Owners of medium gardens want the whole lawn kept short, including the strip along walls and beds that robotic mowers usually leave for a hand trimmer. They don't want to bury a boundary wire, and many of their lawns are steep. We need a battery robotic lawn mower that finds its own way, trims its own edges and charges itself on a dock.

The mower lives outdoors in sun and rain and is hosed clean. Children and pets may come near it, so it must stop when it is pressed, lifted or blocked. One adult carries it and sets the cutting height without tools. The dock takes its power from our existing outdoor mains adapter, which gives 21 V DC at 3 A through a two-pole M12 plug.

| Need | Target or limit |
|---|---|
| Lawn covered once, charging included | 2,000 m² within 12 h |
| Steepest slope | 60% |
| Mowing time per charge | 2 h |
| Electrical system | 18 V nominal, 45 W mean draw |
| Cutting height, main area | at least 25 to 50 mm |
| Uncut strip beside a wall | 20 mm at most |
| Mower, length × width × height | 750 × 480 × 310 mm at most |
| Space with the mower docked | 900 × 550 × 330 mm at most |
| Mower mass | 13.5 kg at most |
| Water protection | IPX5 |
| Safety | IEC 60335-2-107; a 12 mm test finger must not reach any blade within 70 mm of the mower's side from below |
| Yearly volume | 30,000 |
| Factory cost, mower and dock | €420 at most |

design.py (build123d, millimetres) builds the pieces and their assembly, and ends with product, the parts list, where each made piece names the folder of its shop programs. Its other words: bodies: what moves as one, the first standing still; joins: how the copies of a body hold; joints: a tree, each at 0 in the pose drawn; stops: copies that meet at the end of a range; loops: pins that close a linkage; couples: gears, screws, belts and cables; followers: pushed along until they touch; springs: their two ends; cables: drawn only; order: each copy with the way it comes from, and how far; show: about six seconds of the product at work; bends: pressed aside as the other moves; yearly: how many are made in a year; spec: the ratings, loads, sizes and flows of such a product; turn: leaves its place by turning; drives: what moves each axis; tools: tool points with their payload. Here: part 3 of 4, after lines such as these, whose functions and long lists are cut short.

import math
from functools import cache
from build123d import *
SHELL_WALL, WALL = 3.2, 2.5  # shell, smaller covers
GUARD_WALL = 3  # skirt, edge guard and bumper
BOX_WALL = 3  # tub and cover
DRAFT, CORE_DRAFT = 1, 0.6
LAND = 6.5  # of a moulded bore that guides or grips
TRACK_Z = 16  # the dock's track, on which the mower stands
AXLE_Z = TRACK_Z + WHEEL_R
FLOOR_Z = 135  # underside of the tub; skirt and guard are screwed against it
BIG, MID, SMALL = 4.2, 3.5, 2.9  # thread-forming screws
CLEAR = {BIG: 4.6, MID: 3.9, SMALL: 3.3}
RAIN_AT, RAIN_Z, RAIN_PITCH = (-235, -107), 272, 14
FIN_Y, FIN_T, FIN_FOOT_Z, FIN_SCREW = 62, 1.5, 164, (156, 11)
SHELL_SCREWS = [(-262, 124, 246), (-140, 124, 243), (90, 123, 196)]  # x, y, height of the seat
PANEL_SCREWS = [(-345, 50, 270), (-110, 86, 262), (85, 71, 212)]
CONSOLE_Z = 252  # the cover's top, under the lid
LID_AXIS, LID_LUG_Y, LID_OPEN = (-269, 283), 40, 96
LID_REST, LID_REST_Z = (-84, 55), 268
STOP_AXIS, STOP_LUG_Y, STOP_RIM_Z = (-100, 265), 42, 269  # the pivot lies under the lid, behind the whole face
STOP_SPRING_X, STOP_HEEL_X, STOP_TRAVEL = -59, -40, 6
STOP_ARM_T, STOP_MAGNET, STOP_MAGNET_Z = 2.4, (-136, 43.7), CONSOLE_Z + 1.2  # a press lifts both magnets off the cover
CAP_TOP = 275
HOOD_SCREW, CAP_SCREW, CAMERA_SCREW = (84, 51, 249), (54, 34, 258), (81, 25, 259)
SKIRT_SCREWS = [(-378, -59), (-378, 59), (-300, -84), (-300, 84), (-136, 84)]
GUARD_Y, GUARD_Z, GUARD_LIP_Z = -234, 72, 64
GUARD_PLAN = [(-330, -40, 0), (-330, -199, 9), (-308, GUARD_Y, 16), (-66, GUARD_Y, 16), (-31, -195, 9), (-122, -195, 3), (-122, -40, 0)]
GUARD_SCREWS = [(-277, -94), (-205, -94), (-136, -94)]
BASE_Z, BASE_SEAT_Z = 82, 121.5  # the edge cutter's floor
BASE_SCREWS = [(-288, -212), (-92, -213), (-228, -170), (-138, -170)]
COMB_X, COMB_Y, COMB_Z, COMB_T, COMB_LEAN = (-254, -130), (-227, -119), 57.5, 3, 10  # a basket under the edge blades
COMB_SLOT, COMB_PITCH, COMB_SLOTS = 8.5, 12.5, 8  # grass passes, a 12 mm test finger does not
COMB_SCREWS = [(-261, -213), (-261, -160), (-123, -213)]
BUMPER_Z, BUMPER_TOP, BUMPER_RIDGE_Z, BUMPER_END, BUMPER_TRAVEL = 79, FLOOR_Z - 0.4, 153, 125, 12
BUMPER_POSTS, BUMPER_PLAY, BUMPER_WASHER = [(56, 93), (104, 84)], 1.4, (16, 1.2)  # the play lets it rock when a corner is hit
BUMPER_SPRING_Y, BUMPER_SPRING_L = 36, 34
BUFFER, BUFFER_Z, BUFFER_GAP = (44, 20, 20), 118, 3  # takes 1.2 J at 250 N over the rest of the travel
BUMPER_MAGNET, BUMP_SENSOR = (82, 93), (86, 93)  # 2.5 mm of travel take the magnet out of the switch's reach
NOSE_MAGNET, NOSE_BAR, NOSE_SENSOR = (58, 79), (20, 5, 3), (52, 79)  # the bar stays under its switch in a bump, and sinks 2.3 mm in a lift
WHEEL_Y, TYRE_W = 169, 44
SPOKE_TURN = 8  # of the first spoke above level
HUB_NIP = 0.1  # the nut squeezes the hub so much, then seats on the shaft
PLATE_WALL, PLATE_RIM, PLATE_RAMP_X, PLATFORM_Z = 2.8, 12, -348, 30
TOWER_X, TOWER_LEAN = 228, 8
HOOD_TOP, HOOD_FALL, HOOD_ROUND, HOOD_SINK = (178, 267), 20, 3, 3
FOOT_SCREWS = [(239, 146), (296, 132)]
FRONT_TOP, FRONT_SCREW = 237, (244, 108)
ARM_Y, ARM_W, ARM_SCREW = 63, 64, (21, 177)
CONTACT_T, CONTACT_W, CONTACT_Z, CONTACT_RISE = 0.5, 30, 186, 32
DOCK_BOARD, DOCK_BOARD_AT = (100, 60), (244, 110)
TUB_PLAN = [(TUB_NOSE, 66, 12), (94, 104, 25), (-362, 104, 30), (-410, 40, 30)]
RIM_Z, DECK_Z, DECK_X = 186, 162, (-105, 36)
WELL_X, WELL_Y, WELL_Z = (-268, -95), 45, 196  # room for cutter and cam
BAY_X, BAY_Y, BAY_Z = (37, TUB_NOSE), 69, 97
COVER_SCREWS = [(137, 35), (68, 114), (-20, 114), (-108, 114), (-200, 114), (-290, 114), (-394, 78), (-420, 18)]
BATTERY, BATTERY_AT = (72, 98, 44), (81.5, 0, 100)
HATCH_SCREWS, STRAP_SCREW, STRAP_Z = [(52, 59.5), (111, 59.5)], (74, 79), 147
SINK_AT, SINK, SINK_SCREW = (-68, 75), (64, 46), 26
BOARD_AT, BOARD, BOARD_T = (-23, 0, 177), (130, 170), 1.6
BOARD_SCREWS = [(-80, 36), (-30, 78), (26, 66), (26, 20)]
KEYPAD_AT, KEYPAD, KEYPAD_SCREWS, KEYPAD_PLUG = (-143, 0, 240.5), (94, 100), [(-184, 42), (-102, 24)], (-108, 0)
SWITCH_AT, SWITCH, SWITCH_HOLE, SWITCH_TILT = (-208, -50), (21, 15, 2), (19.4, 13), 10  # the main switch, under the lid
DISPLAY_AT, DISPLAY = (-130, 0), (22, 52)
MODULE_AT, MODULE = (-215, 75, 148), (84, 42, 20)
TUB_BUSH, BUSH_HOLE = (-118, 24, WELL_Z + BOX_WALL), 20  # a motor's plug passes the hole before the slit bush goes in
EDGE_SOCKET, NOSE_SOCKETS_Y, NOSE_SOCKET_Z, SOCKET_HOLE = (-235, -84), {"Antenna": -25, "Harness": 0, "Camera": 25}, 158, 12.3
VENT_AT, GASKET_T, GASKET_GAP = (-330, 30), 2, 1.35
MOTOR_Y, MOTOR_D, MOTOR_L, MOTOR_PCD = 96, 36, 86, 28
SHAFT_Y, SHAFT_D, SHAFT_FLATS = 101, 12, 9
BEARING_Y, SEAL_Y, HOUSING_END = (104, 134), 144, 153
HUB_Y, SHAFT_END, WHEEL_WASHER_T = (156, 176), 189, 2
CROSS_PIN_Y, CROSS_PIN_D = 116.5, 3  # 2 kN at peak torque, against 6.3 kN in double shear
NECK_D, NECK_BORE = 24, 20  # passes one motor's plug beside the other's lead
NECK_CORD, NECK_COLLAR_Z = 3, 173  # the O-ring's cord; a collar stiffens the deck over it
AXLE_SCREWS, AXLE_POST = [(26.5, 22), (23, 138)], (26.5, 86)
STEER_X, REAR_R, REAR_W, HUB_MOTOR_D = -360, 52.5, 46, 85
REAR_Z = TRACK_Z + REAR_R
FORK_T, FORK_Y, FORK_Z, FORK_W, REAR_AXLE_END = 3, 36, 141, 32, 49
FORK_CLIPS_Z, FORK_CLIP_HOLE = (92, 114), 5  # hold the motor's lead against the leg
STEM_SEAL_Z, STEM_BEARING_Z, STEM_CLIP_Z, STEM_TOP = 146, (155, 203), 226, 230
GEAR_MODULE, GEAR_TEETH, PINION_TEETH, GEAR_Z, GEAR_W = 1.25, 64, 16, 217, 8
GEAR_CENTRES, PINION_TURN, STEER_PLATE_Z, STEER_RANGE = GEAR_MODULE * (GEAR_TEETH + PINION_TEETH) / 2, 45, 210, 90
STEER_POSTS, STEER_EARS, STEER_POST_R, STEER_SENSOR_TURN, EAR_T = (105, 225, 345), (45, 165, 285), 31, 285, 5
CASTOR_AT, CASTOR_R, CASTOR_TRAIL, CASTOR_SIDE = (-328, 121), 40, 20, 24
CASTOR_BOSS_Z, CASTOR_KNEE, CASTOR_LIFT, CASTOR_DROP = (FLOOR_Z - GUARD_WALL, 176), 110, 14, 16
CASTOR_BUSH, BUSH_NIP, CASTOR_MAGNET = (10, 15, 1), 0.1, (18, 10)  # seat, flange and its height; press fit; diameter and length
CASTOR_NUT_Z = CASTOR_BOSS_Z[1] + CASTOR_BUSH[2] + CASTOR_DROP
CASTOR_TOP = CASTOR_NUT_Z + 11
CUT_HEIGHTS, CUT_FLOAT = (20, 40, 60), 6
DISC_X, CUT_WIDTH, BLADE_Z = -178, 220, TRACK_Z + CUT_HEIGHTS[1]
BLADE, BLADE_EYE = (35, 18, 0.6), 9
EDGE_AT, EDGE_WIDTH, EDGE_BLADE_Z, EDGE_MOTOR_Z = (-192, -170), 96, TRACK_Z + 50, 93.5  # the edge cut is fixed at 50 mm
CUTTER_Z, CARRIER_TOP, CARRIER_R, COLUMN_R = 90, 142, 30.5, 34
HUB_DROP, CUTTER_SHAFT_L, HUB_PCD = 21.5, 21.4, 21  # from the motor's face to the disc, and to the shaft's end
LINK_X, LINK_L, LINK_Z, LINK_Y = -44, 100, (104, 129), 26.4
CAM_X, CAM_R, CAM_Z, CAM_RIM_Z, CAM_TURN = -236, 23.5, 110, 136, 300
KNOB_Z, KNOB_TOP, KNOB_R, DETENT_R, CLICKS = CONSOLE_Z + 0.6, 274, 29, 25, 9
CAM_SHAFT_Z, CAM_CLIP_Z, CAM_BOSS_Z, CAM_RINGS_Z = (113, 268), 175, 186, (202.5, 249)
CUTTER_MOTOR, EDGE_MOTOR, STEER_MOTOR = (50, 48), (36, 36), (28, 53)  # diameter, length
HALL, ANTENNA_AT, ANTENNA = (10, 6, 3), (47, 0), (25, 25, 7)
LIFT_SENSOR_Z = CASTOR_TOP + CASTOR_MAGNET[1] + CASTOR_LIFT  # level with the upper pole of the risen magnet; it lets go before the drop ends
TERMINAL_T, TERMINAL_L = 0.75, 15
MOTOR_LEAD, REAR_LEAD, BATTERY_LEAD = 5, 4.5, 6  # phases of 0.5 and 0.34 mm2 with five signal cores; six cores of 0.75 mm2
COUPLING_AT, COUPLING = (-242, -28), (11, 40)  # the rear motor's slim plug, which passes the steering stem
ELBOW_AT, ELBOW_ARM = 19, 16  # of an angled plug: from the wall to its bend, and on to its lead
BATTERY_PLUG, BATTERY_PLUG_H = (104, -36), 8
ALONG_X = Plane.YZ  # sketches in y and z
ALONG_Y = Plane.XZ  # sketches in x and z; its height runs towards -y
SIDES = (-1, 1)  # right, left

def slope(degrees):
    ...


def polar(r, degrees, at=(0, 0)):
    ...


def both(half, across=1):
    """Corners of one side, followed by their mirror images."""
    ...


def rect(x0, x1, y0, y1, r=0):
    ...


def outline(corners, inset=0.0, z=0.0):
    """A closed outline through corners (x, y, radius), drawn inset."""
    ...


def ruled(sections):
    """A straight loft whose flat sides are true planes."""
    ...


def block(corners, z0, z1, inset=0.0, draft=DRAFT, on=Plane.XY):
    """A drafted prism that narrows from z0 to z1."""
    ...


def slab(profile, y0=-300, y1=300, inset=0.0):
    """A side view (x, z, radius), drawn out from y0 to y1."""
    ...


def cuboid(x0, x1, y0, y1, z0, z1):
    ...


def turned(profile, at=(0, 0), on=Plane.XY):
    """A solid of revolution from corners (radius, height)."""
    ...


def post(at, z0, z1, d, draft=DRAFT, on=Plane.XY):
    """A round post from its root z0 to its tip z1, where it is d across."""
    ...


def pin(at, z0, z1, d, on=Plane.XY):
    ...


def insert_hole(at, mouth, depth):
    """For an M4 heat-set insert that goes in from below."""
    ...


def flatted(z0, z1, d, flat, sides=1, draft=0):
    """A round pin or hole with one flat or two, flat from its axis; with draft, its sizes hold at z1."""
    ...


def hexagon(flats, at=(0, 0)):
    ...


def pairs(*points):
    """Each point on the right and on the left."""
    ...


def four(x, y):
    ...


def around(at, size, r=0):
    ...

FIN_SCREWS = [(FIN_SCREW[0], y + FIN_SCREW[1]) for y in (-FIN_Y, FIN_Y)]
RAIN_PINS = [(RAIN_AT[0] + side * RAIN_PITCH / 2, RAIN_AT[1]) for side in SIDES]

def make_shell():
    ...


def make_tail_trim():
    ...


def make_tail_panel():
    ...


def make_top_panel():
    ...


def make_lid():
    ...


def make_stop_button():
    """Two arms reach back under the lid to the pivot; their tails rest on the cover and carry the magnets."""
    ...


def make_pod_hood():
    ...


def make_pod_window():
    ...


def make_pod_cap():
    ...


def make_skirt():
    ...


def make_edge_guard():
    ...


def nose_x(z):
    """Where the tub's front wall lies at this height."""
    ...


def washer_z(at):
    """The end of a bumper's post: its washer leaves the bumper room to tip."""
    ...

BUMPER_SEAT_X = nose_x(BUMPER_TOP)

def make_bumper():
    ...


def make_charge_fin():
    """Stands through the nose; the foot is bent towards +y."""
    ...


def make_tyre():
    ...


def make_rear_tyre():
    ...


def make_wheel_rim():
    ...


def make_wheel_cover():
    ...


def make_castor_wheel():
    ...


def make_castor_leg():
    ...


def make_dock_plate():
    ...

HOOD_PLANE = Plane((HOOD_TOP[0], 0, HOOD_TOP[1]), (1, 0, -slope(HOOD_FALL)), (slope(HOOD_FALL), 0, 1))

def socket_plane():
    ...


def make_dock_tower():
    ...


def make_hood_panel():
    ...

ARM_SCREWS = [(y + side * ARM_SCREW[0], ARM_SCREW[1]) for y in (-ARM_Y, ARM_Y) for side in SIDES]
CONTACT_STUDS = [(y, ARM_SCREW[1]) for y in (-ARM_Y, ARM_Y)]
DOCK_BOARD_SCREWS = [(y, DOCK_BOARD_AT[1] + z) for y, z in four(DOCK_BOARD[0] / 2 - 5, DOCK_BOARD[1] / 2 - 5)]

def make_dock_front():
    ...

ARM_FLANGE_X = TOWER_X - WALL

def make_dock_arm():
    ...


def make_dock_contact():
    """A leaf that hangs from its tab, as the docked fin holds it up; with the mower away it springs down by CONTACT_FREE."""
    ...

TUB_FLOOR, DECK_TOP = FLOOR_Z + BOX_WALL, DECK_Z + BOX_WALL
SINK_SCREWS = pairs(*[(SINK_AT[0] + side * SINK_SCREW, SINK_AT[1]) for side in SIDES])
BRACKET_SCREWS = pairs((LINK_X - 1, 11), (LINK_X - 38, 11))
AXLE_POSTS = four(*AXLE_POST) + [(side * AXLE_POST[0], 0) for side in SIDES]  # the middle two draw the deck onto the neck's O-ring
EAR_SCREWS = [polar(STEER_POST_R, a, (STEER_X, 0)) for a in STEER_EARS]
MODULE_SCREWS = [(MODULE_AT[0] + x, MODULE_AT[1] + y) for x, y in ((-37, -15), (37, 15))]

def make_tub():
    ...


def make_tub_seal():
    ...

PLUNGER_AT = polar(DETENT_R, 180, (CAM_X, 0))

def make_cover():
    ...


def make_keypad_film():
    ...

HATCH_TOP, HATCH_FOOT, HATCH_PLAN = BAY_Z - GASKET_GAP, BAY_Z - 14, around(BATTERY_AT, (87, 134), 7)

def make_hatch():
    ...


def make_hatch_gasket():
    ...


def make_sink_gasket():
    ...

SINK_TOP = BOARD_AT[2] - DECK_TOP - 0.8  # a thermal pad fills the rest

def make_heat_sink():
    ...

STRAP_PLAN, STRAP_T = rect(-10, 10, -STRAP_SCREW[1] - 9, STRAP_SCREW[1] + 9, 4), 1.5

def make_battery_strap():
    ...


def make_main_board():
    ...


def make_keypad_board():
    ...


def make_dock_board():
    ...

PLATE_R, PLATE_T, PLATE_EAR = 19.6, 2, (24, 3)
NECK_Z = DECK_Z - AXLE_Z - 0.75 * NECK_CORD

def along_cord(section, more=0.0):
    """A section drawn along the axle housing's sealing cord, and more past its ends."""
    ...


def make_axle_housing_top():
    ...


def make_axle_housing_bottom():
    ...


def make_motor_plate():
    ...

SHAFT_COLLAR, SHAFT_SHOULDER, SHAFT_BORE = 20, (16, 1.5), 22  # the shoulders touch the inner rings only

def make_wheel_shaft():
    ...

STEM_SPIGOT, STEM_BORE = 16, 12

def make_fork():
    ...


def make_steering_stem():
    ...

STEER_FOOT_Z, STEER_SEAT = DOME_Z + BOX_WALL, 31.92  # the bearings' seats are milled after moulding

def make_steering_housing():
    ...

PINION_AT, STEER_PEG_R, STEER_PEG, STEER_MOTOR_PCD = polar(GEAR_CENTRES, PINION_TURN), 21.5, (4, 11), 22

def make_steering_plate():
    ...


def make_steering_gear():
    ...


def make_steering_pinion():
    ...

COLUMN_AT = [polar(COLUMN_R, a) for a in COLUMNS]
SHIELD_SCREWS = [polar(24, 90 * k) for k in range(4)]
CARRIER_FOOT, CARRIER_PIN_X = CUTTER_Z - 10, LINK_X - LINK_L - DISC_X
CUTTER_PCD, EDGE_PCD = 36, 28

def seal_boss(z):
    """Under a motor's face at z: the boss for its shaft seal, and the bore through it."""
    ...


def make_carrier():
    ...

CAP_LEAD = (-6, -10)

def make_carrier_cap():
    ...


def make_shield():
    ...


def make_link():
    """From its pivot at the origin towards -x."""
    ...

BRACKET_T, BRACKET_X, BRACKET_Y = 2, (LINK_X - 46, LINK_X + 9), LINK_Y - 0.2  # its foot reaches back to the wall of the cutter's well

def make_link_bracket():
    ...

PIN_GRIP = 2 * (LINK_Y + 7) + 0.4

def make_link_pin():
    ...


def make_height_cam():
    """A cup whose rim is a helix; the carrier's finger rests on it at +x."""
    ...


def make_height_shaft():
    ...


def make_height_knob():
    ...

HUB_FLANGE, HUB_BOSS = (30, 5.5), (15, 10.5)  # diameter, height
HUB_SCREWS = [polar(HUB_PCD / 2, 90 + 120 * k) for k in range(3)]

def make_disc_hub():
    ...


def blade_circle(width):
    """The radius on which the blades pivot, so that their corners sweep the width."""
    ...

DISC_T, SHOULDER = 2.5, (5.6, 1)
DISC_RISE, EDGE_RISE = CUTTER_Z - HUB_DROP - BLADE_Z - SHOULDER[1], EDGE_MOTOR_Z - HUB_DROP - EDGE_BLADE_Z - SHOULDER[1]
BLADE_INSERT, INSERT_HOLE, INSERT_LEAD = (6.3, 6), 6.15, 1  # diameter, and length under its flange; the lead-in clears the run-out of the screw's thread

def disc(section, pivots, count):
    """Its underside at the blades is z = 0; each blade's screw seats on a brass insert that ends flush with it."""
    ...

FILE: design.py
def make_main_disc():
    r = blade_circle(CUT_WIDTH)
    return disc([(6.5, DISC_RISE - DISC_T), (27, DISC_RISE - DISC_T, 8), (58, 0, 12), (r + 12, 0), (r + 12, DISC_T), (58.4, DISC_T, 10), (27.4, DISC_RISE, 10), (6.5, DISC_RISE)], r, 3)


def make_edge_disc():
    """The blades swing clear under the sunk heads of its screws."""
    r = blade_circle(EDGE_WIDTH)
    return disc([(6.5, EDGE_RISE - DISC_T), (14.1, EDGE_RISE - DISC_T), (14.5, 0), (r + 8, 0), (r + 8, DISC_T), (17, DISC_T), (16.4, EDGE_RISE), (6.5, EDGE_RISE)], r, 2)


BLADE_PLAN, BLADE_HOLE, BLADE_BEVEL = rect(-BLADE_EYE, BLADE[0] - BLADE_EYE, -BLADE[1] / 2, BLADE[1] / 2, 0.5), 6.6, 20


def make_blade():
    with BuildPart() as blade:
        add(block(BLADE_PLAN, 0, BLADE[2], 0, 0))
        Hole(BLADE_HOLE / 2)
        for side in SIDES:  # both long edges cut
            edge = side * BLADE[1] / 2
            add(block([(edge, 0.05), (edge, 1.05), (edge - side / slope(BLADE_BEVEL), 1.05)], -15, 35, 0, 0, ALONG_X), mode=Mode.SUBTRACT)
    return blade.part


BLADE_SCREW_L, BLADE_SCREW_HEAD = 8.5, (9, 2.8)


def make_blade_screw():
    """Its shoulder seats on the disc's insert at z = 0; M4."""
    d, high = SHOULDER
    with BuildPart() as screw:
        add(turned([(0, -BLADE_SCREW_L), (1.6, -BLADE_SCREW_L), (2, 0.4 - BLADE_SCREW_L), (2, 0), (d / 2, 0), (d / 2, high), (BLADE_SCREW_HEAD[0] / 2, high),
                    (BLADE_SCREW_HEAD[0] / 2, high + 1.8), (3.2, high + BLADE_SCREW_HEAD[1]), (0, high + BLADE_SCREW_HEAD[1])]))
        add(block(hexagon(3), high + 0.8, high + 4, 0, 0), mode=Mode.SUBTRACT)
    return screw.part

def base_body(depth=0.0):
    return block(GUARD_PLAN, GUARD_LIP_Z - depth, BASE_Z + WALL - depth, GUARD_WALL + 0.5 + depth) + post(EDGE_AT, BASE_Z - 1 - depth, EDGE_MOTOR_Z - depth * 1.2, 44 - 2 * depth, 8)


def base_opening(more=0.0):
    """Grass comes in from the front and from the inner side."""
    return block([(-340, -194), (-272, -194), (-268, -152), (-250, -144), (-128.8, -144), (-128.8, -194), (-100, -194), (-100, -20), (-340, -20)], EDGE_MOTOR_Z + 1, 40, -more, CORE_DRAFT)


def make_edge_base():
    sleeve, bore = (Pos(*EDGE_AT) * s for s in seal_boss(EDGE_MOTOR_Z))
    with BuildPart() as base:
        add(base_body())
        add(base_body(WALL), mode=Mode.SUBTRACT)
        add(base_opening(), mode=Mode.SUBTRACT)
        add([sleeve, *[post(p, BASE_Z + 1, BASE_SEAT_Z, 13.6) for p in BASE_SCREWS], *[post(p, BASE_Z + 1, BASE_Z + 10, 9.4) for p in COMB_SCREWS]])
        add([insert_hole(p, BASE_Z, 8) for p in COMB_SCREWS], mode=Mode.SUBTRACT)
        add([bore, *[post(p, BASE_Z - 1, BASE_SEAT_Z - WALL, 8.8) + pin(p, BASE_SEAT_Z - 4, BASE_SEAT_Z + 1, CLEAR[BIG]) for p in BASE_SCREWS],
             *[pin(polar(EDGE_PCD / 2, 45 + 90 * k, EDGE_AT), EDGE_MOTOR_Z - 4, EDGE_MOTOR_Z + 1, 3.3) for k in range(4)]], mode=Mode.SUBTRACT)
    return base.part


def comb_body(depth=0.0):
    """A tray that is open towards the main cutter."""
    (back, front), (outer, inner) = COMB_X, COMB_Y

    def level(z, side):
        lean = (BASE_Z - z) * slope(COMB_LEAN) + depth
        return outline(rect(back + lean, front - lean, outer + side + depth, inner + 8 * depth - (BASE_Z - z) * slope(DRAFT)), 0, z)

    return ruled([level(COMB_Z + depth, 5.5 - 0.6 * depth), level(GUARD_LIP_Z - 1 + 0.4 * depth, 0.3), level(BASE_Z + depth, 0)])


def make_edge_comb():
    """Closes the edge cutter below, ahead and behind; the grass rises between its bars."""
    (back, front), middle = COMB_X, EDGE_AT[0]
    with BuildPart() as comb:
        add(comb_body())
        add([block(around((x + math.copysign(1.5, middle - x), y), (14, 12), 2), BASE_Z, BASE_Z - COMB_T) for x, y in COMB_SCREWS])
        add(comb_body(COMB_T), mode=Mode.SUBTRACT)
        with Locations((0, COMB_Y[1] - COMB_SLOTS * COMB_PITCH / 2 - 2.5)), GridLocations(0, COMB_PITCH, 1, COMB_SLOTS):
            for x0, x1 in ((back - 5, middle - 2.5), (middle + 2.5, front + 5)):
                add(block(rect(x0, x1, -COMB_SLOT / 2, COMB_SLOT / 2), COMB_Z - 1, BASE_Z - 5), mode=Mode.SUBTRACT)
        add([pin(p, BASE_Z - 4, BASE_Z + 1, 4.4) for p in COMB_SCREWS], mode=Mode.SUBTRACT)
    return comb.part


STOP_SPRING, BUMPER_SPRING, KNOB_SPRING = (0.7, 6.4), (0.8, 9), (0.9, 11)  # wire, outside
KNOB_SPRING_L = CAM_BOSS_Z - CAM_CLIP_Z - 0.7


def coil(wire, outside, fitted):
    with BuildPart() as spring:
        Cylinder(outside / 2, fitted, align=(Align.CENTER, Align.CENTER, Align.MIN))
        Hole(outside / 2 - wire)
    return spring.part


def make_stop_spring():
    return coil(*STOP_SPRING, STOP_SPRING_L)


def make_bumper_spring():
    return coil(*BUMPER_SPRING, BUMPER_SPRING_L)


def make_knob_spring():
    """Draws the knob onto its seat, against the detent."""
    return coil(*KNOB_SPRING, KNOB_SPRING_L)


# ================================================================ bought parts
def ring(bore, d, high):
    return turned(rect(bore / 2, d / 2, 0, high))


def screw(d, length, head, high, point):
    """A pan head with a cross recess; z = 0 is its bearing face."""
    with BuildPart() as fastener:
        add(turned([(0, -length), (d / 2 - min(point, d * 0.4), -length), (d / 2, point - length), (d / 2, 0), (head / 2, 0), (head / 2, high * 0.55), (head * 0.32, high), (0, high)]))
        with BuildSketch(Plane.XY.offset(high)):
            Rectangle(head * 0.5, d * 0.2)
            Rectangle(d * 0.2, head * 0.5)
        extrude(amount=-high * 0.55, mode=Mode.SUBTRACT)
    return fastener.part


def tapping(d, length):
    return screw(d, length, round(1.9 * d, 1), 0.83 * d, 0.8 * d)


def pan(m, length):
    return screw(m, length, {3: 5.6, 4: 8}[m], 0.8 * m, 0.36)


def nut(m, flats, high, collar=0.0):
    with BuildPart() as fastener:
        with BuildSketch():
            RegularPolygon(flats / 2, 6, major_radius=False)
        extrude(amount=high)
        if collar:
            add(post((0, 0), high, high + collar, flats * 0.8, 20))
        Hole(m / 2, 20)
    return fastener.part


def clip(groove, d, high, mouth):
    return ring(groove, d, high) - cuboid(-mouth / 2, mouth / 2, -d, 0, -1, 2)


def o_ring(bore, cord):
    return Solid.make_torus((bore + cord) / 2, cord / 2)


def shaft_seal(d, outside):
    """The air side lies on z = 0."""
    r, h = d / 2, (outside - d) / 2
    return turned([(r + 0.93 * h, 0), (r + h, 0.7), (r + h, 6.3), (r + 0.93 * h, 7), (r + 0.76 * h, 7), (r + 0.72 * h, 2), (r + 2.1, 2), (r + 2.1, 6.6), (r + 1.4, 6.6), (r, 5), (r + 1.4, 2), (r + 1.5, 0)])


CLIP_REACH = 1.2 + REAR_LEAD / 2


def cable_bush(lead):
    """Clipped round a lead and pushed into its hole in a 3 mm wall, whose face is z = 0; the squeeze shuts its slit."""
    r, bore = BUSH_HOLE / 2, 0.42 * lead
    return turned([(bore, 2), (r + 1.4, 2), (r + 2, 1.4), (r + 2, 0), (r + 0.9, 0), (r + 0.9, -3), (r + 1.4, -3), (r - 0.4, -5), (bore, -5)])


def cable_clip():
    """Its barb snaps through the fork's leg, whose inner face is z = 0; the lead runs along x."""
    r = FORK_CLIP_HOLE / 2
    with BuildPart() as clip_body:
        add(turned([(0, 1), (4, 1), (4, 0), (r - 0.1, 0), (r - 0.1, -FORK_T), (r + 0.5, -FORK_T), (r - 1, -FORK_T - 3), (0, -FORK_T - 3)]))
        add(pin((0, CLIP_REACH), -2.5, 2.5, 2 * CLIP_REACH - 0.2, ALONG_X))
        add([pin((0, CLIP_REACH), -5, 5, REAR_LEAD, ALONG_X), cuboid(-5, 5, -1.6, 1.6, CLIP_REACH, 10)], mode=Mode.SUBTRACT)
    return clip_body.part


def flanged_bush():
    seat, flange, high = CASTOR_BUSH
    return turned([(4.04, -LAND), (seat / 2 - 0.4, -LAND), (seat / 2, 0.8 - LAND), (seat / 2, 0), (flange / 2, 0), (flange / 2, high), (4.3, high), (4.04, high - 0.3)])


def spring_pin(d, length):
    tube = turned([(0.3 * d, 0), (d / 2 - 0.3, 0), (d / 2, 0.6), (d / 2, length - 0.6), (d / 2 - 0.3, length), (0.3 * d, length)])
    return tube - cuboid(-0.18, 0.18, -d, 0, -1, length + 1)


def switch_housing():
    """Its rim lies on the panel at z = 0."""
    end = SWITCH_HOLE[0] / 2 - 0.15
    with BuildPart() as housing:
        add([pad(SWITCH), block(around((0, 0), SWITCH_HOLE), 0, -12.5, 0.15, 0)])
        add(slab(both([(end, -BOX_WALL), (end + 0.7, -BOX_WALL), (end, -8)], 0), -3, 3))
        add([cuboid(x - 0.4, x + 0.4, -2.4, 2.4, -12.5, -20) for x in (-3.5, 3.5)])
        add(cuboid(-8.5, 8.5, -5.6, 5.6, -4.5, 3), mode=Mode.SUBTRACT)
    return housing.part


def switch_rocker():
    return slab(both([(0, 1.3), (7.8, 2.7), (8, -2)], 0), -5.5, 5.5)


def motor_case(d, length, pcd, holes, m, boss_d, shaft):
    """The face lies on z = 0 and the shaft points up."""
    with BuildPart() as case:
        Cylinder(d / 2, length, align=(Align.CENTER, Align.CENTER, Align.MAX))
        chamfer(case.edges(), 0.6)
        add(turned(rect(d / 2 - 0.4, d, -length / 2, 0.6 - length / 2)), mode=Mode.SUBTRACT)
        add(pin((0, 0), 0, 2, boss_d))
        with PolarLocations(pcd / 2, 4, holes):
            Hole(m / 2, 7)
        Hole(shaft / 2 + 0.1, 8)
    return case.part


def motor_shaft(d, length, flat=0, flat_from=0, tapped=0):
    with BuildPart() as shaft:
        add(turned([(0, -7.9), (d / 2, -7.9), (d / 2, length - 0.4), (d / 2 - 0.4, length), (0, length)]))
        if flat:
            add(cuboid(flat, d, -d, d, flat_from, length), mode=Mode.SUBTRACT)
        if tapped:
            add(pin((0, 0), length - 10, length, tapped), mode=Mode.SUBTRACT)
    return shaft.part


def hub_motor_axle():
    """M10 ends with flats for the fork's slots."""
    inside = FORK_Y - FORK_T
    with BuildPart() as axle:
        add(pin((0, 0), -inside, inside, 15))
        add([flatted(side * inside, side * REAR_AXLE_END, 10, 4, sides=2) for side in SIDES])
    return axle.part


def hub_motor_shell():
    return turned(both([(7.6, 23), (30, 23), (34, 21), (HUB_MOTOR_D / 2 - 0.6, REAR_W / 2), (HUB_MOTOR_D / 2, REAR_W / 2 - 0.6)], 1))


def plunger_body():
    return turned([(0, -12), (2.2, -12), (2.5, -11.7), (2.5, 0), (1.55, 0), (1.55, -7), (0, -7)])


def battery():
    with BuildPart() as pack:
        with BuildSketch():
            RectangleRounded(*BATTERY[:2], 4)
        extrude(amount=BATTERY[2])
        chamfer(pack.edges().group_by(Axis.Z)[-1], 1)
        add(Pos(BATTERY_PLUG[0] - BATTERY_AT[0], BATTERY_PLUG[1], BATTERY[2]) * pad((10, 18, BATTERY_PLUG_H)))  # socket, with the lead's keyed plug in it
    return pack.part


def computer_module():
    with BuildPart() as module:
        add(block(around((0, 0), MODULE, 2), 0, 2, 0, 0))
        add(cuboid(-31, 31, -19, 19, 2, 11))
        with GridLocations(0, 6, 1, 7):
            add(cuboid(-31, 31, -0.8, 0.8, 11, MODULE[2]))
        add([pin((x - MODULE_AT[0], y - MODULE_AT[1]), -1, 3, 3.2) for x, y in MODULE_SCREWS], mode=Mode.SUBTRACT)
    return module.part


def camera():
    x, y, z = CAMERA_SCREW
    with BuildPart() as module:
        add([cuboid(x + 5, x + 19, -40, 40, z - 16, z), cuboid(x - 4, x + 5, -y - 5, y + 5, z - 2, z)])
        add([pin((side * 28, z - 8), x + 19, x + 25, 12, ALONG_X) for side in SIDES])
        add([pin(p, z - 3, z + 1, 3.2) for p in pairs(CAMERA_SCREW)], mode=Mode.SUBTRACT)
    return module.part


def ring_terminal(hole, d):
    return ring(hole, d, TERMINAL_T).fuse(cuboid(hole / 2 + 0.3, 6, -1.4, 1.4, 0, TERMINAL_T), pin((0, 2.2), 5, TERMINAL_L, 4.3, ALONG_X))


def pad(size):
    return block(around((0, 0), size, 1), 0, size[2], 0, 0)


def dowel(d, length):
    return turned([(0, 0), (d / 2 - 0.3, 0), (d / 2, 0.3), (d / 2, length - 0.3), (d / 2 - 0.3, length), (0, length)])


def panel_socket():
    """Its flange seals on the wall at z = 0; M12 x 1 for the nut behind and for the plug in front."""
    return turned([(0, -14), (4.5, -14), (4.5, -11), (6, -11), (6, 0), (8, 0), (8, 2.5), (6, 2.5), (6, 10), (4.5, 10), (4.5, 4), (0, 4)])


def angled_plug():
    """As it sits on its socket; the lead leaves along x."""
    with BuildPart() as plug_body:
        add(turned([(6, 3), (7.5, 3), (7.5, 13), (5.5, 13), (5.5, ELBOW_AT + 5.5, 3), (0, ELBOW_AT + 5.5), (0, 10), (6, 10)]))
        add(post((0, ELBOW_AT), 0, ELBOW_ARM, 7, 4, ALONG_X))
    return plug_body.part


def coupling():
    """Plug and socket, mated, in a clip whose foot is z = 0."""
    d, long = COUPLING
    return pad((14, 14, 1.5)) + pin((0, d / 2 + 1), -long / 2, long / 2, d, ALONG_X)


# ================================================================ where the copies stand
def down(at, z):
    """For a screw that is driven downwards."""
    return Pos(at[0], at[1], z)


def up(at, z):
    return Pos(at[0], at[1], z) * Rot(180, 0, 0)


def facing(origin, z_dir, x_dir=(1, 0, 0)):
    return Plane(origin, x_dir, z_dir).location


def on_axle(y, turn=SPOKE_TURN):
    """Right and left, y from the middle, facing outwards."""
    return [facing((0, side * y, AXLE_Z), (0, side, 0)) * Rot(0, 0, turn) for side in SIDES]


def on_front(points, x, way):
    """On the dock's front; way is where the head looks."""
    return [facing((x, *p), (way, 0, 0), (0, 1, 0)) for p in points]


def circle_of(pcd, at=(0, 0), start=45):
    return [polar(pcd / 2, start + 90 * k, at) for k in range(4)]


# The knob stands at the lowest cut: the links hang down, and the carrier lies on the foot of the cam.
LINK_DROP = math.degrees(math.asin((CUT_HEIGHTS[1] - CUT_HEIGHTS[0]) / LINK_L))
LINK_RISE = math.degrees(math.asin((CUT_HEIGHTS[2] - CUT_HEIGHTS[1] + CUT_FLOAT) / LINK_L))
LOWERED = Pos(LINK_L * (1 - math.cos(math.radians(LINK_DROP))), 0, CUT_HEIGHTS[0] - CUT_HEIGHTS[1])
STEER, CUTTER, CAM, EDGE = Pos(STEER_X, 0), LOWERED * Pos(DISC_X, 0), Pos(CAM_X, 0) * Rot(0, 0, CAM_TURN / 2), Pos(*EDGE_AT)
REAR_AXLE = Pos(STEER_X, 0, REAR_Z) * ALONG_Y.location
STEER_MOTOR_AT = STEER * down(PINION_AT, STEER_PLATE_Z)
CASTOR_AXLES = [Pos(x - CASTOR_TRAIL, y, TRACK_Z + CASTOR_R) * ALONG_Y.location for x, y in pairs(CASTOR_AT)]
LINK_PIVOTS = [end * Pos(LINK_X, 0, z) * ALONG_Y.location for end in (Location(), LOWERED * Pos(-LINK_L, 0)) for z in LINK_Z]
HUBS = [CUTTER * Pos(0, 0, CUTTER_Z - HUB_DROP), EDGE * Pos(0, 0, EDGE_MOTOR_Z - HUB_DROP)]
CUTTER_FACES = [CUTTER * up((0, 0), CUTTER_Z), EDGE * up((0, 0), EDGE_MOTOR_Z)]
BLADE_PIVOTS = [at * Rot(0, 0, 360 / count * k) * Pos(blade_circle(width), 0, z + SHOULDER[1])
                for at, width, count, z in ((CUTTER, CUT_WIDTH, 3, BLADE_Z), (EDGE, EDGE_WIDTH, 2, EDGE_BLADE_Z)) for k in range(count)]
HINGE_PINS = [facing((axis[0], side * (y - 7.5), axis[1]), (0, side, 0)) for axis, y in ((LID_AXIS, LID_LUG_Y), (STOP_AXIS, STOP_LUG_Y)) for side in SIDES]
BUMPER_SPRING_Z = BUMPER_TOP - GUARD_WALL / 2
STOP_SPRING_L, RAIN_NUT_Z, STUD_X = STOP_RIM_Z + 2 - CONSOLE_Z, RAIN_Z - WALL - TERMINAL_T, TOWER_X + WALL
COVER_LEAN = 1.18  # of the cover's side wall
LIFT_SENSOR_Y = TUB_PLAN[2][1] - BOX_WALL - (LIFT_SENSOR_Z - RIM_Z + BOX_WALL) * slope(COVER_LEAN)
NOSE_OUT = Vector(1, 0, -slope(DRAFT)).normalized()
SOCKETS = {**{name: facing((nose_x(NOSE_SOCKET_Z), y, NOSE_SOCKET_Z), NOSE_OUT, (slope(DRAFT), 0, 1)) for name, y in NOSE_SOCKETS_Y.items()},
           "Edge": facing((*EDGE_SOCKET, FLOOR_Z), (0, 0, -1), (0, -1, 0))}
SWITCH_PIVOT = down(SWITCH_AT, CONSOLE_Z + 1)
CENTRE_MARK = polar(STEER_POST_R, STEER_SENSOR_TURN, (STEER_X, 0))
BALL_Z = KNOB_Z + 0.1 - 0.75

AT = {
    # dock
    "Dock arm": [Pos(0, side * ARM_Y) for side in SIDES],
    "Dock contact": [Pos(0, side * ARM_Y) for side in SIDES],
    "Arm screw": on_front(ARM_SCREWS, ARM_FLANGE_X, -1),
    "Contact stud": on_front(CONTACT_STUDS, ARM_FLANGE_X - CONTACT_T, -1),
    "Contact terminal": [facing((STUD_X, *p), (1, 0, 0), (0, 0, -1)) for p in CONTACT_STUDS],
    "Contact washer": on_front(CONTACT_STUDS, STUD_X + TERMINAL_T, 1),
    "Contact nut": on_front(CONTACT_STUDS, STUD_X + TERMINAL_T + 0.5, 1),
    "Dock board screw": on_front(DOCK_BOARD_SCREWS, DOCK_BOARD_AT[0] + BOARD_T, 1),
    "Front screw": [down(p, PLATFORM_Z + WALL) for p in pairs(FRONT_SCREW)],
    "Foot screw": [down(p, PLATFORM_Z + 3) for p in pairs(*FOOT_SCREWS)],
    # tub
    "Hatch insert": [up(p, BAY_Z) for p in pairs(*HATCH_SCREWS)],
    "Hatch screw": [up(p, HATCH_TOP - WALL) for p in pairs(*HATCH_SCREWS)],
    "Strap screw": [down(p, STRAP_Z + STRAP_T) for p in pairs(STRAP_SCREW)],
    "Sink gasket": [down(p, DECK_TOP) for p in pairs(SINK_AT)],
    "Heat sink": [down(p, DECK_TOP) for p in pairs(SINK_AT)],
    "Sink screw": [down(p, DECK_TOP + 4) for p in SINK_SCREWS],
    "Thermal pad": [down((x, y - math.copysign(3, y)), DECK_TOP + SINK_TOP) for x, y in pairs(SINK_AT)],
    "Board screw": [down(p, BOARD_AT[2] + BOARD_T) for p in pairs(*BOARD_SCREWS)],
    "Module screw": [down(p, MODULE_AT[2] + 2) for p in MODULE_SCREWS],
    "Socket nut": [at * up((0, 0), -BOX_WALL) for at in SOCKETS.values()],
    "Nose sensor": [down(p, TUB_FLOOR) for p in pairs(NOSE_SENSOR)],
    "Bump sensor": [down(p, TUB_FLOOR) for p in pairs(BUMP_SENSOR)],
    "Bracket screw": [up(p, DECK_Z - BRACKET_T) for p in BRACKET_SCREWS],
    # front drive
    "Drive motor": on_axle(MOTOR_Y, 0),
    "Drive motor shaft": on_axle(MOTOR_Y),
    "Motor plate": on_axle(MOTOR_Y, 0),
    "Drive motor screw": [at * Pos(*p) for at in on_axle(MOTOR_Y + PLATE_T, 0) for p in circle_of(MOTOR_PCD)],
    "Wheel shaft": on_axle(SHAFT_Y),
    "Cross pin": [at * facing((-SHAFT_COLLAR / 2, 0, 0), (1, 0, 0), (0, 0, 1)) for at in on_axle(CROSS_PIN_Y)],
    "Wheel bearing inner": [on_axle(y)[k] for k in (0, 1) for y in BEARING_Y],
    "Wheel bearing outer": [on_axle(y)[k] for k in (0, 1) for y in BEARING_Y],
    "Wheel seal": [at * Rot(180, 0, 0) for at in on_axle(SEAL_Y + 7)],
    "Axle cord": [Pos(0, 0, AXLE_Z + 0.75) * Rot(0, 0, turn) for turn in (0, 180)],
    "Axle screw": [up(p, AXLE_Z - 4) for at in AXLE_SCREWS for p in four(*at)],
    "Axle post screw": [up(p, AXLE_Z - 4) for p in AXLE_POSTS],
    "Wheel rim": on_axle(WHEEL_Y),
    "Tyre": on_axle(WHEEL_Y),
    "Wheel cover": on_axle(WHEEL_Y),
    "Wheel washer": on_axle(HUB_Y[1] + HUB_NIP),
    "Wheel nut": on_axle(HUB_Y[1] + HUB_NIP + WHEEL_WASHER_T),
    # steering
    "Steering bearing inner": [STEER * Pos(0, 0, z) for z in STEM_BEARING_Z],
    "Steering bearing outer": [STEER * Pos(0, 0, z) for z in STEM_BEARING_Z],
    "Steering housing screw": [down(p, STEER_FOOT_Z + EAR_T) for p in EAR_SCREWS],
    "Steering plate screw": [STEER * down(polar(STEER_POST_R, a), STEER_PLATE_Z + PLATE_T) for a in STEER_POSTS],
    "Steering motor screw": [STEER_MOTOR_AT * down(p, PLATE_T) for p in circle_of(STEER_MOTOR_PCD, start=0)],
    "Rear axle nut": [facing((STEER_X, side * FORK_Y, REAR_Z), (0, side, 0)) for side in SIDES],
    "Fork clip": [facing((STEER_X, FORK_Y - FORK_T, z), (0, -1, 0), (0, 0, 1)) for z in FORK_CLIPS_Z],
    # cutters
    "Sealing washer": [CUTTER * up(p, CUTTER_Z - 3) for p in circle_of(CUTTER_PCD)],
    "Cutter motor screw": [CUTTER * up(p, CUTTER_Z - 3 - 0.8) for p in circle_of(CUTTER_PCD)],
    "Edge motor screw": [EDGE * up(p, EDGE_MOTOR_Z - 3) for p in circle_of(EDGE_PCD)],
    "Cutter seal": [at * up((0, 0), 10) for at in CUTTER_FACES],
    "Cap screw": [CUTTER * down(p, CARRIER_TOP + 3) for p in COLUMN_AT],
    "Shield screw": [CUTTER * up(p, CARRIER_FOOT - 2.2) for p in SHIELD_SCREWS],
    "Link": [Pos(LINK_X, 0, z) * Rot(0, -LINK_DROP, 0) for z in LINK_Z],
    "Link pin": [at * Pos(0, 0, PIN_GRIP / 2) for at in LINK_PIVOTS],
    "Link clip": [at * Pos(0, 0, -PIN_GRIP / 2 - 0.72) for at in LINK_PIVOTS],
    "Disc hub": HUBS,
    "Hub washer": [at * up((0, 0), 0) for at in HUBS],
    "Hub screw": [at * up((0, 0), -0.8) for at in HUBS],
    "Disc screw": [at * up(p, -DISC_T) for at in HUBS for p in HUB_SCREWS],
    "Blade": [at * Pos(0, 0, -SHOULDER[1]) for at in BLADE_PIVOTS],
    "Blade screw": [at * up((0, 0), 0) for at in BLADE_PIVOTS],
    "Blade insert": BLADE_PIVOTS,
    "Cam shaft O-ring": [CAM * Pos(0, 0, z) for z in CAM_RINGS_Z],
    "Base screw": [up(p, BASE_SEAT_Z - WALL) for p in BASE_SCREWS],
    "Comb insert": [up(p, BASE_Z) for p in COMB_SCREWS],
    "Comb screw": [up(p, BASE_Z - COMB_T) for p in COMB_SCREWS],
    "Guard screw": [up(p, FLOOR_Z - GUARD_WALL) for p in GUARD_SCREWS],
    # cover
    "Cover screw": [down(p, RIM_Z + BOX_WALL) for p in pairs(*COVER_SCREWS)],
    "Lift sensor": [facing((CASTOR_AT[0], side * LIFT_SENSOR_Y, LIFT_SENSOR_Z), (0, -side, -slope(COVER_LEAN))) for side in SIDES],
    "Stop magnet": [down(p, STOP_MAGNET_Z) for p in pairs(STOP_MAGNET)],
    "Keypad screw": [up(p, KEYPAD_AT[2]) for p in pairs(*KEYPAD_SCREWS)],
    "Hinge pin": HINGE_PINS,
    "Catch magnet": [down(p, LID_REST_Z - 3) for p in pairs(LID_REST)],
    "Lid magnet": [down(p, LID_REST_Z) for p in pairs(LID_REST)],
    # shell
    "Shell screw": [up(p, p[2] - WALL) for p in pairs(*SHELL_SCREWS)],
    "Panel screw": [up(p, p[2] - WALL) for p in pairs(*PANEL_SCREWS)],
    "Pod screw": [up(p, p[2] - WALL) for p in pairs(HOOD_SCREW, CAP_SCREW)],
    "Camera screw": [up(p, p[2] - 2) for p in pairs(CAMERA_SCREW)],
    "Charging fin": [Pos(0, side * FIN_Y) for side in SIDES],
    "Fin terminal": [facing((*p, FIN_FOOT_Z), (0, 0, -1), (0, -side, 0)) for p, side in zip(FIN_SCREWS, SIDES)],
    "Fin screw": [up(p, FIN_FOOT_Z - TERMINAL_T) for p in FIN_SCREWS],
    "Rain pin": [down(p, RAIN_Z) for p in RAIN_PINS],
    "Rain terminal": [facing((*p, RAIN_Z - WALL), (0, 0, -1), (0, 1, 0)) for p in RAIN_PINS],
    "Rain nut": [up(p, RAIN_NUT_Z) for p in RAIN_PINS],
    # skirt, castors, bumper
    "Skirt screw": [up(p, FLOOR_Z - GUARD_WALL) for p in SKIRT_SCREWS],
    "Castor leg": [Pos(*p) for p in pairs(CASTOR_AT)],
    "Castor bush": [at for p in pairs(CASTOR_AT) for at in (up(p, CASTOR_BOSS_Z[0]), down(p, CASTOR_BOSS_Z[1]))],
    "Castor top nut": [down(p, CASTOR_NUT_Z) for p in pairs(CASTOR_AT)],
    "Castor magnet": [down(p, CASTOR_TOP) for p in pairs(CASTOR_AT)],
    "Castor wheel": CASTOR_AXLES,
    "Push-on washer": [at for p, axle in zip(pairs(CASTOR_AT), CASTOR_AXLES) for at in (down(p, CASTOR_BOSS_Z[0] - CASTOR_BUSH[2] - CASTOR_LIFT - 1), axle * Pos(0, 0, -13.2))],
    "Castor wheel nut": [at * Pos(0, 0, 4.4) for at in CASTOR_AXLES],
    "Bumper magnet": [down(p, BUMPER_TOP - 3.2) for p in pairs(BUMPER_MAGNET)],
    "Nose magnet": [down(p, BUMPER_TOP - 3.2) for p in pairs(NOSE_MAGNET)],
    "Bumper spring": [facing((BUMPER_SEAT_X, side * BUMPER_SPRING_Y, BUMPER_SPRING_Z), (1, 0, 0), (0, 1, 0)) for side in SIDES],
    "Bumper washer": [down(p, washer_z(p) - BUMPER_WASHER[1]) for p in pairs(*BUMPER_POSTS)],
    "Bumper screw": [up(p, washer_z(p) - BUMPER_WASHER[1]) for p in pairs(*BUMPER_POSTS)],
}


if __name__ == "__main__":
    dock_arm, dock_contact, sink_gasket, heat_sink, charge_fin = make_dock_arm(), make_dock_contact(), make_sink_gasket(), make_heat_sink(), make_charge_fin()
    motor_plate, wheel_shaft, wheel_rim, tyre, wheel_cover = make_motor_plate(), make_wheel_shaft(), make_wheel_rim(), make_tyre(), make_wheel_cover()
    link, link_pin, disc_hub, blade, blade_screw = make_link(), make_link_pin(), make_disc_hub(), make_blade(), make_blade_screw()
    castor_leg, castor_wheel, bumper_spring = make_castor_leg(), make_castor_wheel(), make_bumper_spring()
    big_short, big_long, mid_short, mid_long = tapping(BIG, 13), tapping(BIG, 19), tapping(MID, 9.5), tapping(MID, 13)
    small_screw = tapping(SMALL, 9.5)
    m3x6, m3x8, m3x12, m4x8, m4x10 = pan(3, 6), pan(3, 8), pan(3, 12), pan(4, 8), pan(4, 10)
    m3_nut, m3_lock_nut, m8_lock_nut, m10_lock_nut, m12_nut = nut(3, 5.5, 2.4), nut(3, 5.5, 2.4, 1.6), nut(8, 13, 6.8, 2.4), nut(10, 16, 8.4, 3), nut(12, 18, 6)
    wave_washer, axle_cord, socket, elbow, fork_clip = ring(3.2, 7, 0.5), along_cord(Circle(1)), panel_socket(), angled_plug(), cable_clip()
    m4_washer, m8_washer, penny_washer, link_clip = ring(4.3, 9, 0.8), ring(8.4, 24, WHEEL_WASHER_T), ring(4.3, *BUMPER_WASHER), clip(5, 11, 0.7, 4.1)
    insert, cross_pin, hinge_pin, castor_bush = turned(rect(2, 2.5, -6, 0)), spring_pin(CROSS_PIN_D, SHAFT_COLLAR), dowel(3, 12), flanged_bush()
    blade_insert = ring(4, *BLADE_INSERT) + Pos(0, 0, BLADE_INSERT[1]) * ring(4, 8, 0.8) - pin((0, 0), -1, INSERT_LEAD, 4.2)
    wheel_inner, wheel_outer, steering_inner, steering_outer = ring(12, 17.1, 8), ring(17.2, 28, 8), ring(20, 23.8, 7), ring(23.9, 32, 7)
    wheel_seal, cutter_seal, cam_ring, bush = shaft_seal(12, 22), shaft_seal(8, 16), o_ring(5.5, 1.5), cable_bush(MOTOR_LEAD)
    drive_motor, drive_shaft = motor_case(MOTOR_D, MOTOR_L, MOTOR_PCD, 45, 3, 16, 8), motor_shaft(8, 26) - pin((0, CROSS_PIN_Y - MOTOR_Y), -5, 5, CROSS_PIN_D, ALONG_X)
    cutter_shaft = motor_shaft(8, CUTTER_SHAFT_L, 3, HUB_DROP - HUB_BOSS[1], 4)
    magnet, castor_magnet, hall_switch, thermal_pad = pin((0, 0), 0, 3, 6), pin((0, 0), 0, *CASTOR_MAGNET[::-1]), pad(HALL), pad((34, 26, 1))
    bar_magnet = block(around((0, 0), NOSE_BAR), 0, NOSE_BAR[2], 0, 0)
    small_terminal, large_terminal, push_on = ring_terminal(3.2, 5.7), ring_terminal(4.3, 8), ring(7.92, 15, 1)
    assembly = Compound(children=[
        Location() * make_dock_plate(),  # Dock plate-1
        Location() * make_dock_tower(),  # Dock tower-1

        HOOD_PLANE.location * Pos(0, 0, -HOOD_SINK) * make_hood_panel(),  # Hood panel-1
        Location() * make_dock_front(),  # Dock front-1
        *[at * dock_arm for at in AT["Dock arm"]],  # Dock arm
        *[at * dock_contact for at in AT["Dock contact"]],  # Dock contact
        *[at * mid_short for at in AT["Arm screw"]],  # Arm screw
        *[at * m3x12 for at in AT["Contact stud"]],  # Contact stud
        *[at * small_terminal for at in AT["Contact terminal"]],  # Contact terminal
        *[at * wave_washer for at in AT["Contact washer"]],  # Contact washer
        *[at * m3_lock_nut for at in AT["Contact nut"]],  # Contact nut
        Pos(DOCK_BOARD_AT[0], 0, DOCK_BOARD_AT[1]) * ALONG_X.location * make_dock_board(),  # Dock board-1
        *[at * small_screw for at in AT["Dock board screw"]],  # Dock board screw
        socket_plane().location * socket,  # Dock socket-1
        socket_plane().location * up((0, 0), -3) * m12_nut,  # Dock socket nut-1
        *[at * big_short for at in AT["Front screw"]],  # Front screw
        *[at * big_short for at in AT["Foot screw"]],  # Foot screw
        Location() * make_tub(),  # Tub-1
        *[at * insert for at in AT["Hatch insert"]],  # Hatch insert
        Pos(0, 0, HATCH_TOP) * make_hatch_gasket(),  # Hatch gasket-1
        Location() * make_hatch(),  # Battery hatch-1
        *[at * m4x10 for at in AT["Hatch screw"]],  # Hatch screw
        Pos(*BATTERY_AT) * battery(),  # Battery-1
        Pos(STRAP_SCREW[0], 0, STRAP_Z - 4.2) * pad((20, 80, 4.2)),  # Battery pad-1
        Pos(STRAP_SCREW[0], 0, STRAP_Z) * make_battery_strap(),  # Battery strap-1
        *[at * mid_short for at in AT["Strap screw"]],  # Strap screw
        *[at * sink_gasket for at in AT["Sink gasket"]],  # Sink gasket
        *[at * heat_sink for at in AT["Heat sink"]],  # Heat sink
        *[at * mid_long for at in AT["Sink screw"]],  # Sink screw
        *[at * thermal_pad for at in AT["Thermal pad"]],  # Thermal pad
        Pos(*BOARD_AT) * make_main_board(),  # Main board-1
        *[at * small_screw for at in AT["Board screw"]],  # Board screw
        Pos(*MODULE_AT) * computer_module(),  # Computer module-1
        *[at * small_screw for at in AT["Module screw"]],  # Module screw
        Pos(*TUB_BUSH) * bush,  # Tub bush-1
        SOCKETS["Antenna"] * socket,  # Antenna socket-1
        SOCKETS["Harness"] * socket,  # Harness socket-1
        SOCKETS["Camera"] * socket,  # Camera socket-1
        SOCKETS["Edge"] * socket,  # Edge socket-1
        *[at * m12_nut for at in AT["Socket nut"]],  # Socket nut
        SOCKETS["Antenna"] * elbow,  # Antenna plug-1
        SOCKETS["Harness"] * elbow,  # Harness plug-1
        SOCKETS["Camera"] * elbow,  # Camera plug-1
        SOCKETS["Edge"] * elbow,  # Edge plug-1
        down(COUPLING_AT, WELL_Z + BOX_WALL) * coupling(),  # Rear coupling-1
        *[at * hall_switch for at in AT["Nose sensor"]],  # Nose sensor
        *[at * hall_switch for at in AT["Lift sensor"]],  # Lift sensor
        *[at * hall_switch for at in AT["Bump sensor"]],  # Bump sensor
        Location() * make_link_bracket(),  # Link bracket-1
        *[at * big_short for at in AT["Bracket screw"]],  # Bracket screw
        Pos(0, 0, AXLE_Z) * make_axle_housing_top(),  # Axle housing top-1
        Pos(0, 0, AXLE_Z) * Rot(0, 180, 0) * make_axle_housing_bottom(),  # Axle housing bottom-1
        Pos(0, 0, (AXLE_Z + NECK_Z + DECK_Z) / 2) * o_ring(NECK_D, NECK_CORD),  # Axle O-ring-1
        *[at * axle_cord for at in AT["Axle cord"]],  # Axle cord
        *[at * drive_motor for at in AT["Drive motor"]],  # Drive motor
        *[at * drive_shaft for at in AT["Drive motor shaft"]],  # Drive motor shaft
        *[at * motor_plate for at in AT["Motor plate"]],  # Motor plate
        *[at * m3x6 for at in AT["Drive motor screw"]],  # Drive motor screw
        *[at * wheel_shaft for at in AT["Wheel shaft"]],  # Wheel shaft
        *[at * cross_pin for at in AT["Cross pin"]],  # Cross pin
        *[at * wheel_inner for at in AT["Wheel bearing inner"]],  # Wheel bearing inner
        *[at * wheel_outer for at in AT["Wheel bearing outer"]],  # Wheel bearing outer
        *[at * wheel_seal for at in AT["Wheel seal"]],  # Wheel seal
        *[at * big_short for at in AT["Axle screw"]],  # Axle screw
        *[at * big_long for at in AT["Axle post screw"]],  # Axle post screw
        *[at * wheel_rim for at in AT["Wheel rim"]],  # Wheel rim
        *[at * tyre for at in AT["Tyre"]],  # Tyre
        *[at * wheel_cover for at in AT["Wheel cover"]],  # Wheel cover
        *[at * m8_washer for at in AT["Wheel washer"]],  # Wheel washer
        *[at * m8_lock_nut for at in AT["Wheel nut"]],  # Wheel nut
        STEER * make_steering_housing(),  # Steering housing-1
        STEER * Pos(0, 0, STEER_FOOT_Z + 0.75) * o_ring(41, 2),  # Steering O-ring-1
        *[at * mid_long for at in AT["Steering housing screw"]],  # Steering housing screw
        STEER * Pos(0, 0, STEM_SEAL_Z + 0.5) * shaft_seal(22, 35),  # Steering seal-1
        *[at * steering_inner for at in AT["Steering bearing inner"]],  # Steering bearing inner
        *[at * steering_outer for at in AT["Steering bearing outer"]],  # Steering bearing outer
        STEER * Pos(0, 0, STEER_PLATE_Z) * make_steering_plate(),  # Steering plate-1
        *[at * big_short for at in AT["Steering plate screw"]],  # Steering plate screw
        STEER_MOTOR_AT * motor_case(*STEER_MOTOR, STEER_MOTOR_PCD, 0, 3, 12, 6),  # Steering motor-1
        STEER_MOTOR_AT * motor_shaft(6, GEAR_Z + GEAR_W - STEER_PLATE_Z, 2.5, GEAR_Z - STEER_PLATE_Z),  # Steering motor shaft-1
        *[at * m3x6 for at in AT["Steering motor screw"]],  # Steering motor screw
        STEER * down(PINION_AT, GEAR_Z) * make_steering_pinion(),  # Steering pinion-1
        down(CENTRE_MARK, STEER_PLATE_Z + PLATE_T) * hall_switch,  # Steering sensor-1
        STEER * make_steering_gear(),  # Steering gear-1
        down(CENTRE_MARK, GEAR_Z) * magnet,  # Steering magnet-1
        STEER * Pos(0, 0, STEM_CLIP_Z) * clip(19, 24, 1.2, 3),  # Steering circlip-1
        STEER * make_steering_stem(),  # Steering stem-1
        STEER * Pos(0, 0, STEM_TOP - 9) * ring(0.85 * REAR_LEAD, STEM_BORE + 1, 8),  # Stem seal-1
        STEER * make_fork(),  # Fork-1
        *[at * fork_clip for at in AT["Fork clip"]],  # Fork clip
        REAR_AXLE * hub_motor_axle(),  # Hub motor axle-1
        REAR_AXLE * hub_motor_shell(),  # Hub motor shell-1
        REAR_AXLE * make_rear_tyre(),  # Rear tyre-1
        *[at * m10_lock_nut for at in AT["Rear axle nut"]],  # Rear axle nut
        CUTTER * make_carrier(),  # Motor carrier-1
        CUTTER_FACES[0] * motor_case(*CUTTER_MOTOR, CUTTER_PCD, 45, 4, 12, 8),  # Cutter motor-1
        CUTTER_FACES[0] * cutter_shaft,  # Cutter motor shaft-1
        *[at * m4_washer for at in AT["Sealing washer"]],  # Sealing washer
        *[at * m4x10 for at in AT["Cutter motor screw"]],  # Cutter motor screw
        *[at * cutter_seal for at in AT["Cutter seal"]],  # Cutter seal
        CUTTER * Pos(0, 0, CARRIER_TOP - 0.75) * o_ring(53, 2),  # Carrier O-ring-1
        CUTTER * Pos(0, 0, CARRIER_TOP) * make_carrier_cap(),  # Carrier cap-1
        CUTTER * down(CAP_LEAD, CARRIER_TOP + 3) * bush,  # Cap bush-1
        *[at * mid_long for at in AT["Cap screw"]],  # Cap screw
        CUTTER * make_shield(),  # Cutter shield-1
        *[at * mid_short for at in AT["Shield screw"]],  # Shield screw
        *[at * link for at in AT["Link"]],  # Link
        *[at * link_pin for at in AT["Link pin"]],  # Link pin
        *[at * link_clip for at in AT["Link clip"]],  # Link clip
        *[at * disc_hub for at in AT["Disc hub"]],  # Disc hub
        *[at * m4_washer for at in AT["Hub washer"]],  # Hub washer
        *[at * m4x8 for at in AT["Hub screw"]],  # Hub screw
        CUTTER * Pos(0, 0, BLADE_Z + SHOULDER[1]) * make_main_disc(),  # Main disc-1
        EDGE * Pos(0, 0, EDGE_BLADE_Z + SHOULDER[1]) * make_edge_disc(),  # Edge disc-1
        *[at * m3x8 for at in AT["Disc screw"]],  # Disc screw
        *[at * blade for at in AT["Blade"]],  # Blade
        *[at * blade_screw for at in AT["Blade screw"]],  # Blade screw
        *[at * blade_insert for at in AT["Blade insert"]],  # Blade insert
        CAM * make_height_cam(),  # Height cam-1
        CAM * make_height_shaft(),  # Height shaft-1
        CAM * up((0, 0), CAM_Z) * m3x8,  # Cam screw-1
        CAM * Pos(0, 0, CAM_CLIP_Z) * clip(6, 12, 0.7, 5.2),  # Cam clip-1
        CAM * Pos(0, 0, CAM_BOSS_Z - KNOB_SPRING_L) * make_knob_spring(),  # Knob spring-1
        *[at * cam_ring for at in AT["Cam shaft O-ring"]],  # Cam shaft O-ring
        CAM * make_height_knob(),  # Height knob-1
        CAM * down((0, 0), CAM_SHAFT_Z[1] + 2.5) * m3x8,  # Knob screw-1
        down(PLUNGER_AT, KNOB_Z - 0.3) * plunger_body(),  # Plunger body-1
        down(PLUNGER_AT, BALL_Z) * Solid.make_sphere(1.5),  # Plunger ball-1
        Location() * make_edge_guard(),  # Edge guard-1
        *[at * big_short for at in AT["Guard screw"]],  # Guard screw
        Location() * make_edge_base(),  # Edge base-1
        *[at * big_short for at in AT["Base screw"]],  # Base screw
        CUTTER_FACES[1] * motor_case(*EDGE_MOTOR, EDGE_PCD, 45, 3, 12, 8),  # Edge motor-1
        CUTTER_FACES[1] * cutter_shaft,  # Edge motor shaft-1
        *[at * m3x8 for at in AT["Edge motor screw"]],  # Edge motor screw
        *[at * insert for at in AT["Comb insert"]],  # Comb insert
        Location() * make_edge_comb(),  # Edge comb-1
        *[at * m4x8 for at in AT["Comb screw"]],  # Comb screw
        Location() * make_tub_seal(),  # Tub seal-1
        Location() * make_cover(),  # Cover-1
        *[at * big_short for at in AT["Cover screw"]],  # Cover screw
        down(SWITCH_AT, CONSOLE_Z) * switch_housing(),  # Main switch-1
        SWITCH_PIVOT * Rot(0, SWITCH_TILT, 0) * switch_rocker(),  # Main switch rocker-1
        pin(VENT_AT, CONSOLE_Z, CONSOLE_Z + 0.3, 12),  # Vent membrane-1
        Pos(*KEYPAD_AT) * make_keypad_board(),  # Keypad board-1
        *[at * small_screw for at in AT["Keypad screw"]],  # Keypad screw
        down(DISPLAY_AT, KEYPAD_AT[2] + BOARD_T) * pad((DISPLAY[0] - 2, DISPLAY[1] - 2, 9)),  # Display-1
        Pos(0, 0, CONSOLE_Z) * make_keypad_film(),  # Keypad film-1
        Location() * make_lid(),  # Lid-1
        *[at * magnet for at in AT["Lid magnet"]],  # Lid magnet
        *[at * magnet for at in AT["Catch magnet"]],  # Catch magnet
        Location() * make_stop_button(),  # Stop button-1
        *[at * magnet for at in AT["Stop magnet"]],  # Stop magnet
        Pos(STOP_SPRING_X, 0, CONSOLE_Z) * make_stop_spring(),  # Stop spring-1
        *[at * hinge_pin for at in AT["Hinge pin"]],  # Hinge pin
        Location() * make_shell(),  # Shell-1
        *[at * big_short for at in AT["Shell screw"]],  # Shell screw
        Location() * make_tail_trim(),  # Tail trim-1
        Location() * make_tail_panel(),  # Tail panel-1
        Location() * make_top_panel(),  # Top panel-1
        *[at * mid_short for at in AT["Panel screw"]],  # Panel screw
        Location() * make_pod_hood(),  # Pod hood-1
        Location() * make_pod_window(),  # Pod window-1
        Location() * make_pod_cap(),  # Pod cap-1
        *[at * mid_short for at in AT["Pod screw"]],  # Pod screw
        Location() * camera(),  # Camera-1
        *[at * small_screw for at in AT["Camera screw"]],  # Camera screw
        down(ANTENNA_AT, CAP_TOP - 2 - ANTENNA[2]) * pad(ANTENNA),  # Antenna-1
        *[at * charge_fin for at in AT["Charging fin"]],  # Charging fin
        *[at * large_terminal for at in AT["Fin terminal"]],  # Fin terminal
        *[at * mid_short for at in AT["Fin screw"]],  # Fin screw
        *[at * m3x6 for at in AT["Rain pin"]],  # Rain pin
        *[at * small_terminal for at in AT["Rain terminal"]],  # Rain terminal
        *[at * m3_nut for at in AT["Rain nut"]],  # Rain nut
        Location() * make_skirt(),  # Skirt-1
        *[at * big_short for at in AT["Skirt screw"]],  # Skirt screw
        *[at * castor_bush for at in AT["Castor bush"]],  # Castor bush
        *[at * castor_leg for at in AT["Castor leg"]],  # Castor leg
        *[at * m8_lock_nut for at in AT["Castor top nut"]],  # Castor top nut
        *[at * castor_magnet for at in AT["Castor magnet"]],  # Castor magnet
        *[at * castor_wheel for at in AT["Castor wheel"]],  # Castor wheel
        *[at * push_on for at in AT["Push-on washer"]],  # Push-on washer
        *[at * m8_lock_nut for at in AT["Castor wheel nut"]],  # Castor wheel nut
        Location() * make_bumper(),  # Bumper-1
        *[at * magnet for at in AT["Bumper magnet"]],  # Bumper magnet
        *[at * bar_magnet for at in AT["Nose magnet"]],  # Nose magnet
        facing((nose_x(BUFFER_Z), 0, BUFFER_Z), NOSE_OUT, (0, 1, 0)) * pad(BUFFER),  # Bumper buffer-1
        *[at * bumper_spring for at in AT["Bumper spring"]],  # Bumper spring
        *[at * penny_washer for at in AT["Bumper washer"]],  # Bumper washer
        *[at * mid_short for at in AT["Bumper screw"]],  # Bumper screw
    ])


# ================================================================ the product
def each(*names):
    """All copies of these pieces."""
    return [f"{name}-{k + 1}" for name in names for k in range(len(AT.get(name, [name])))]
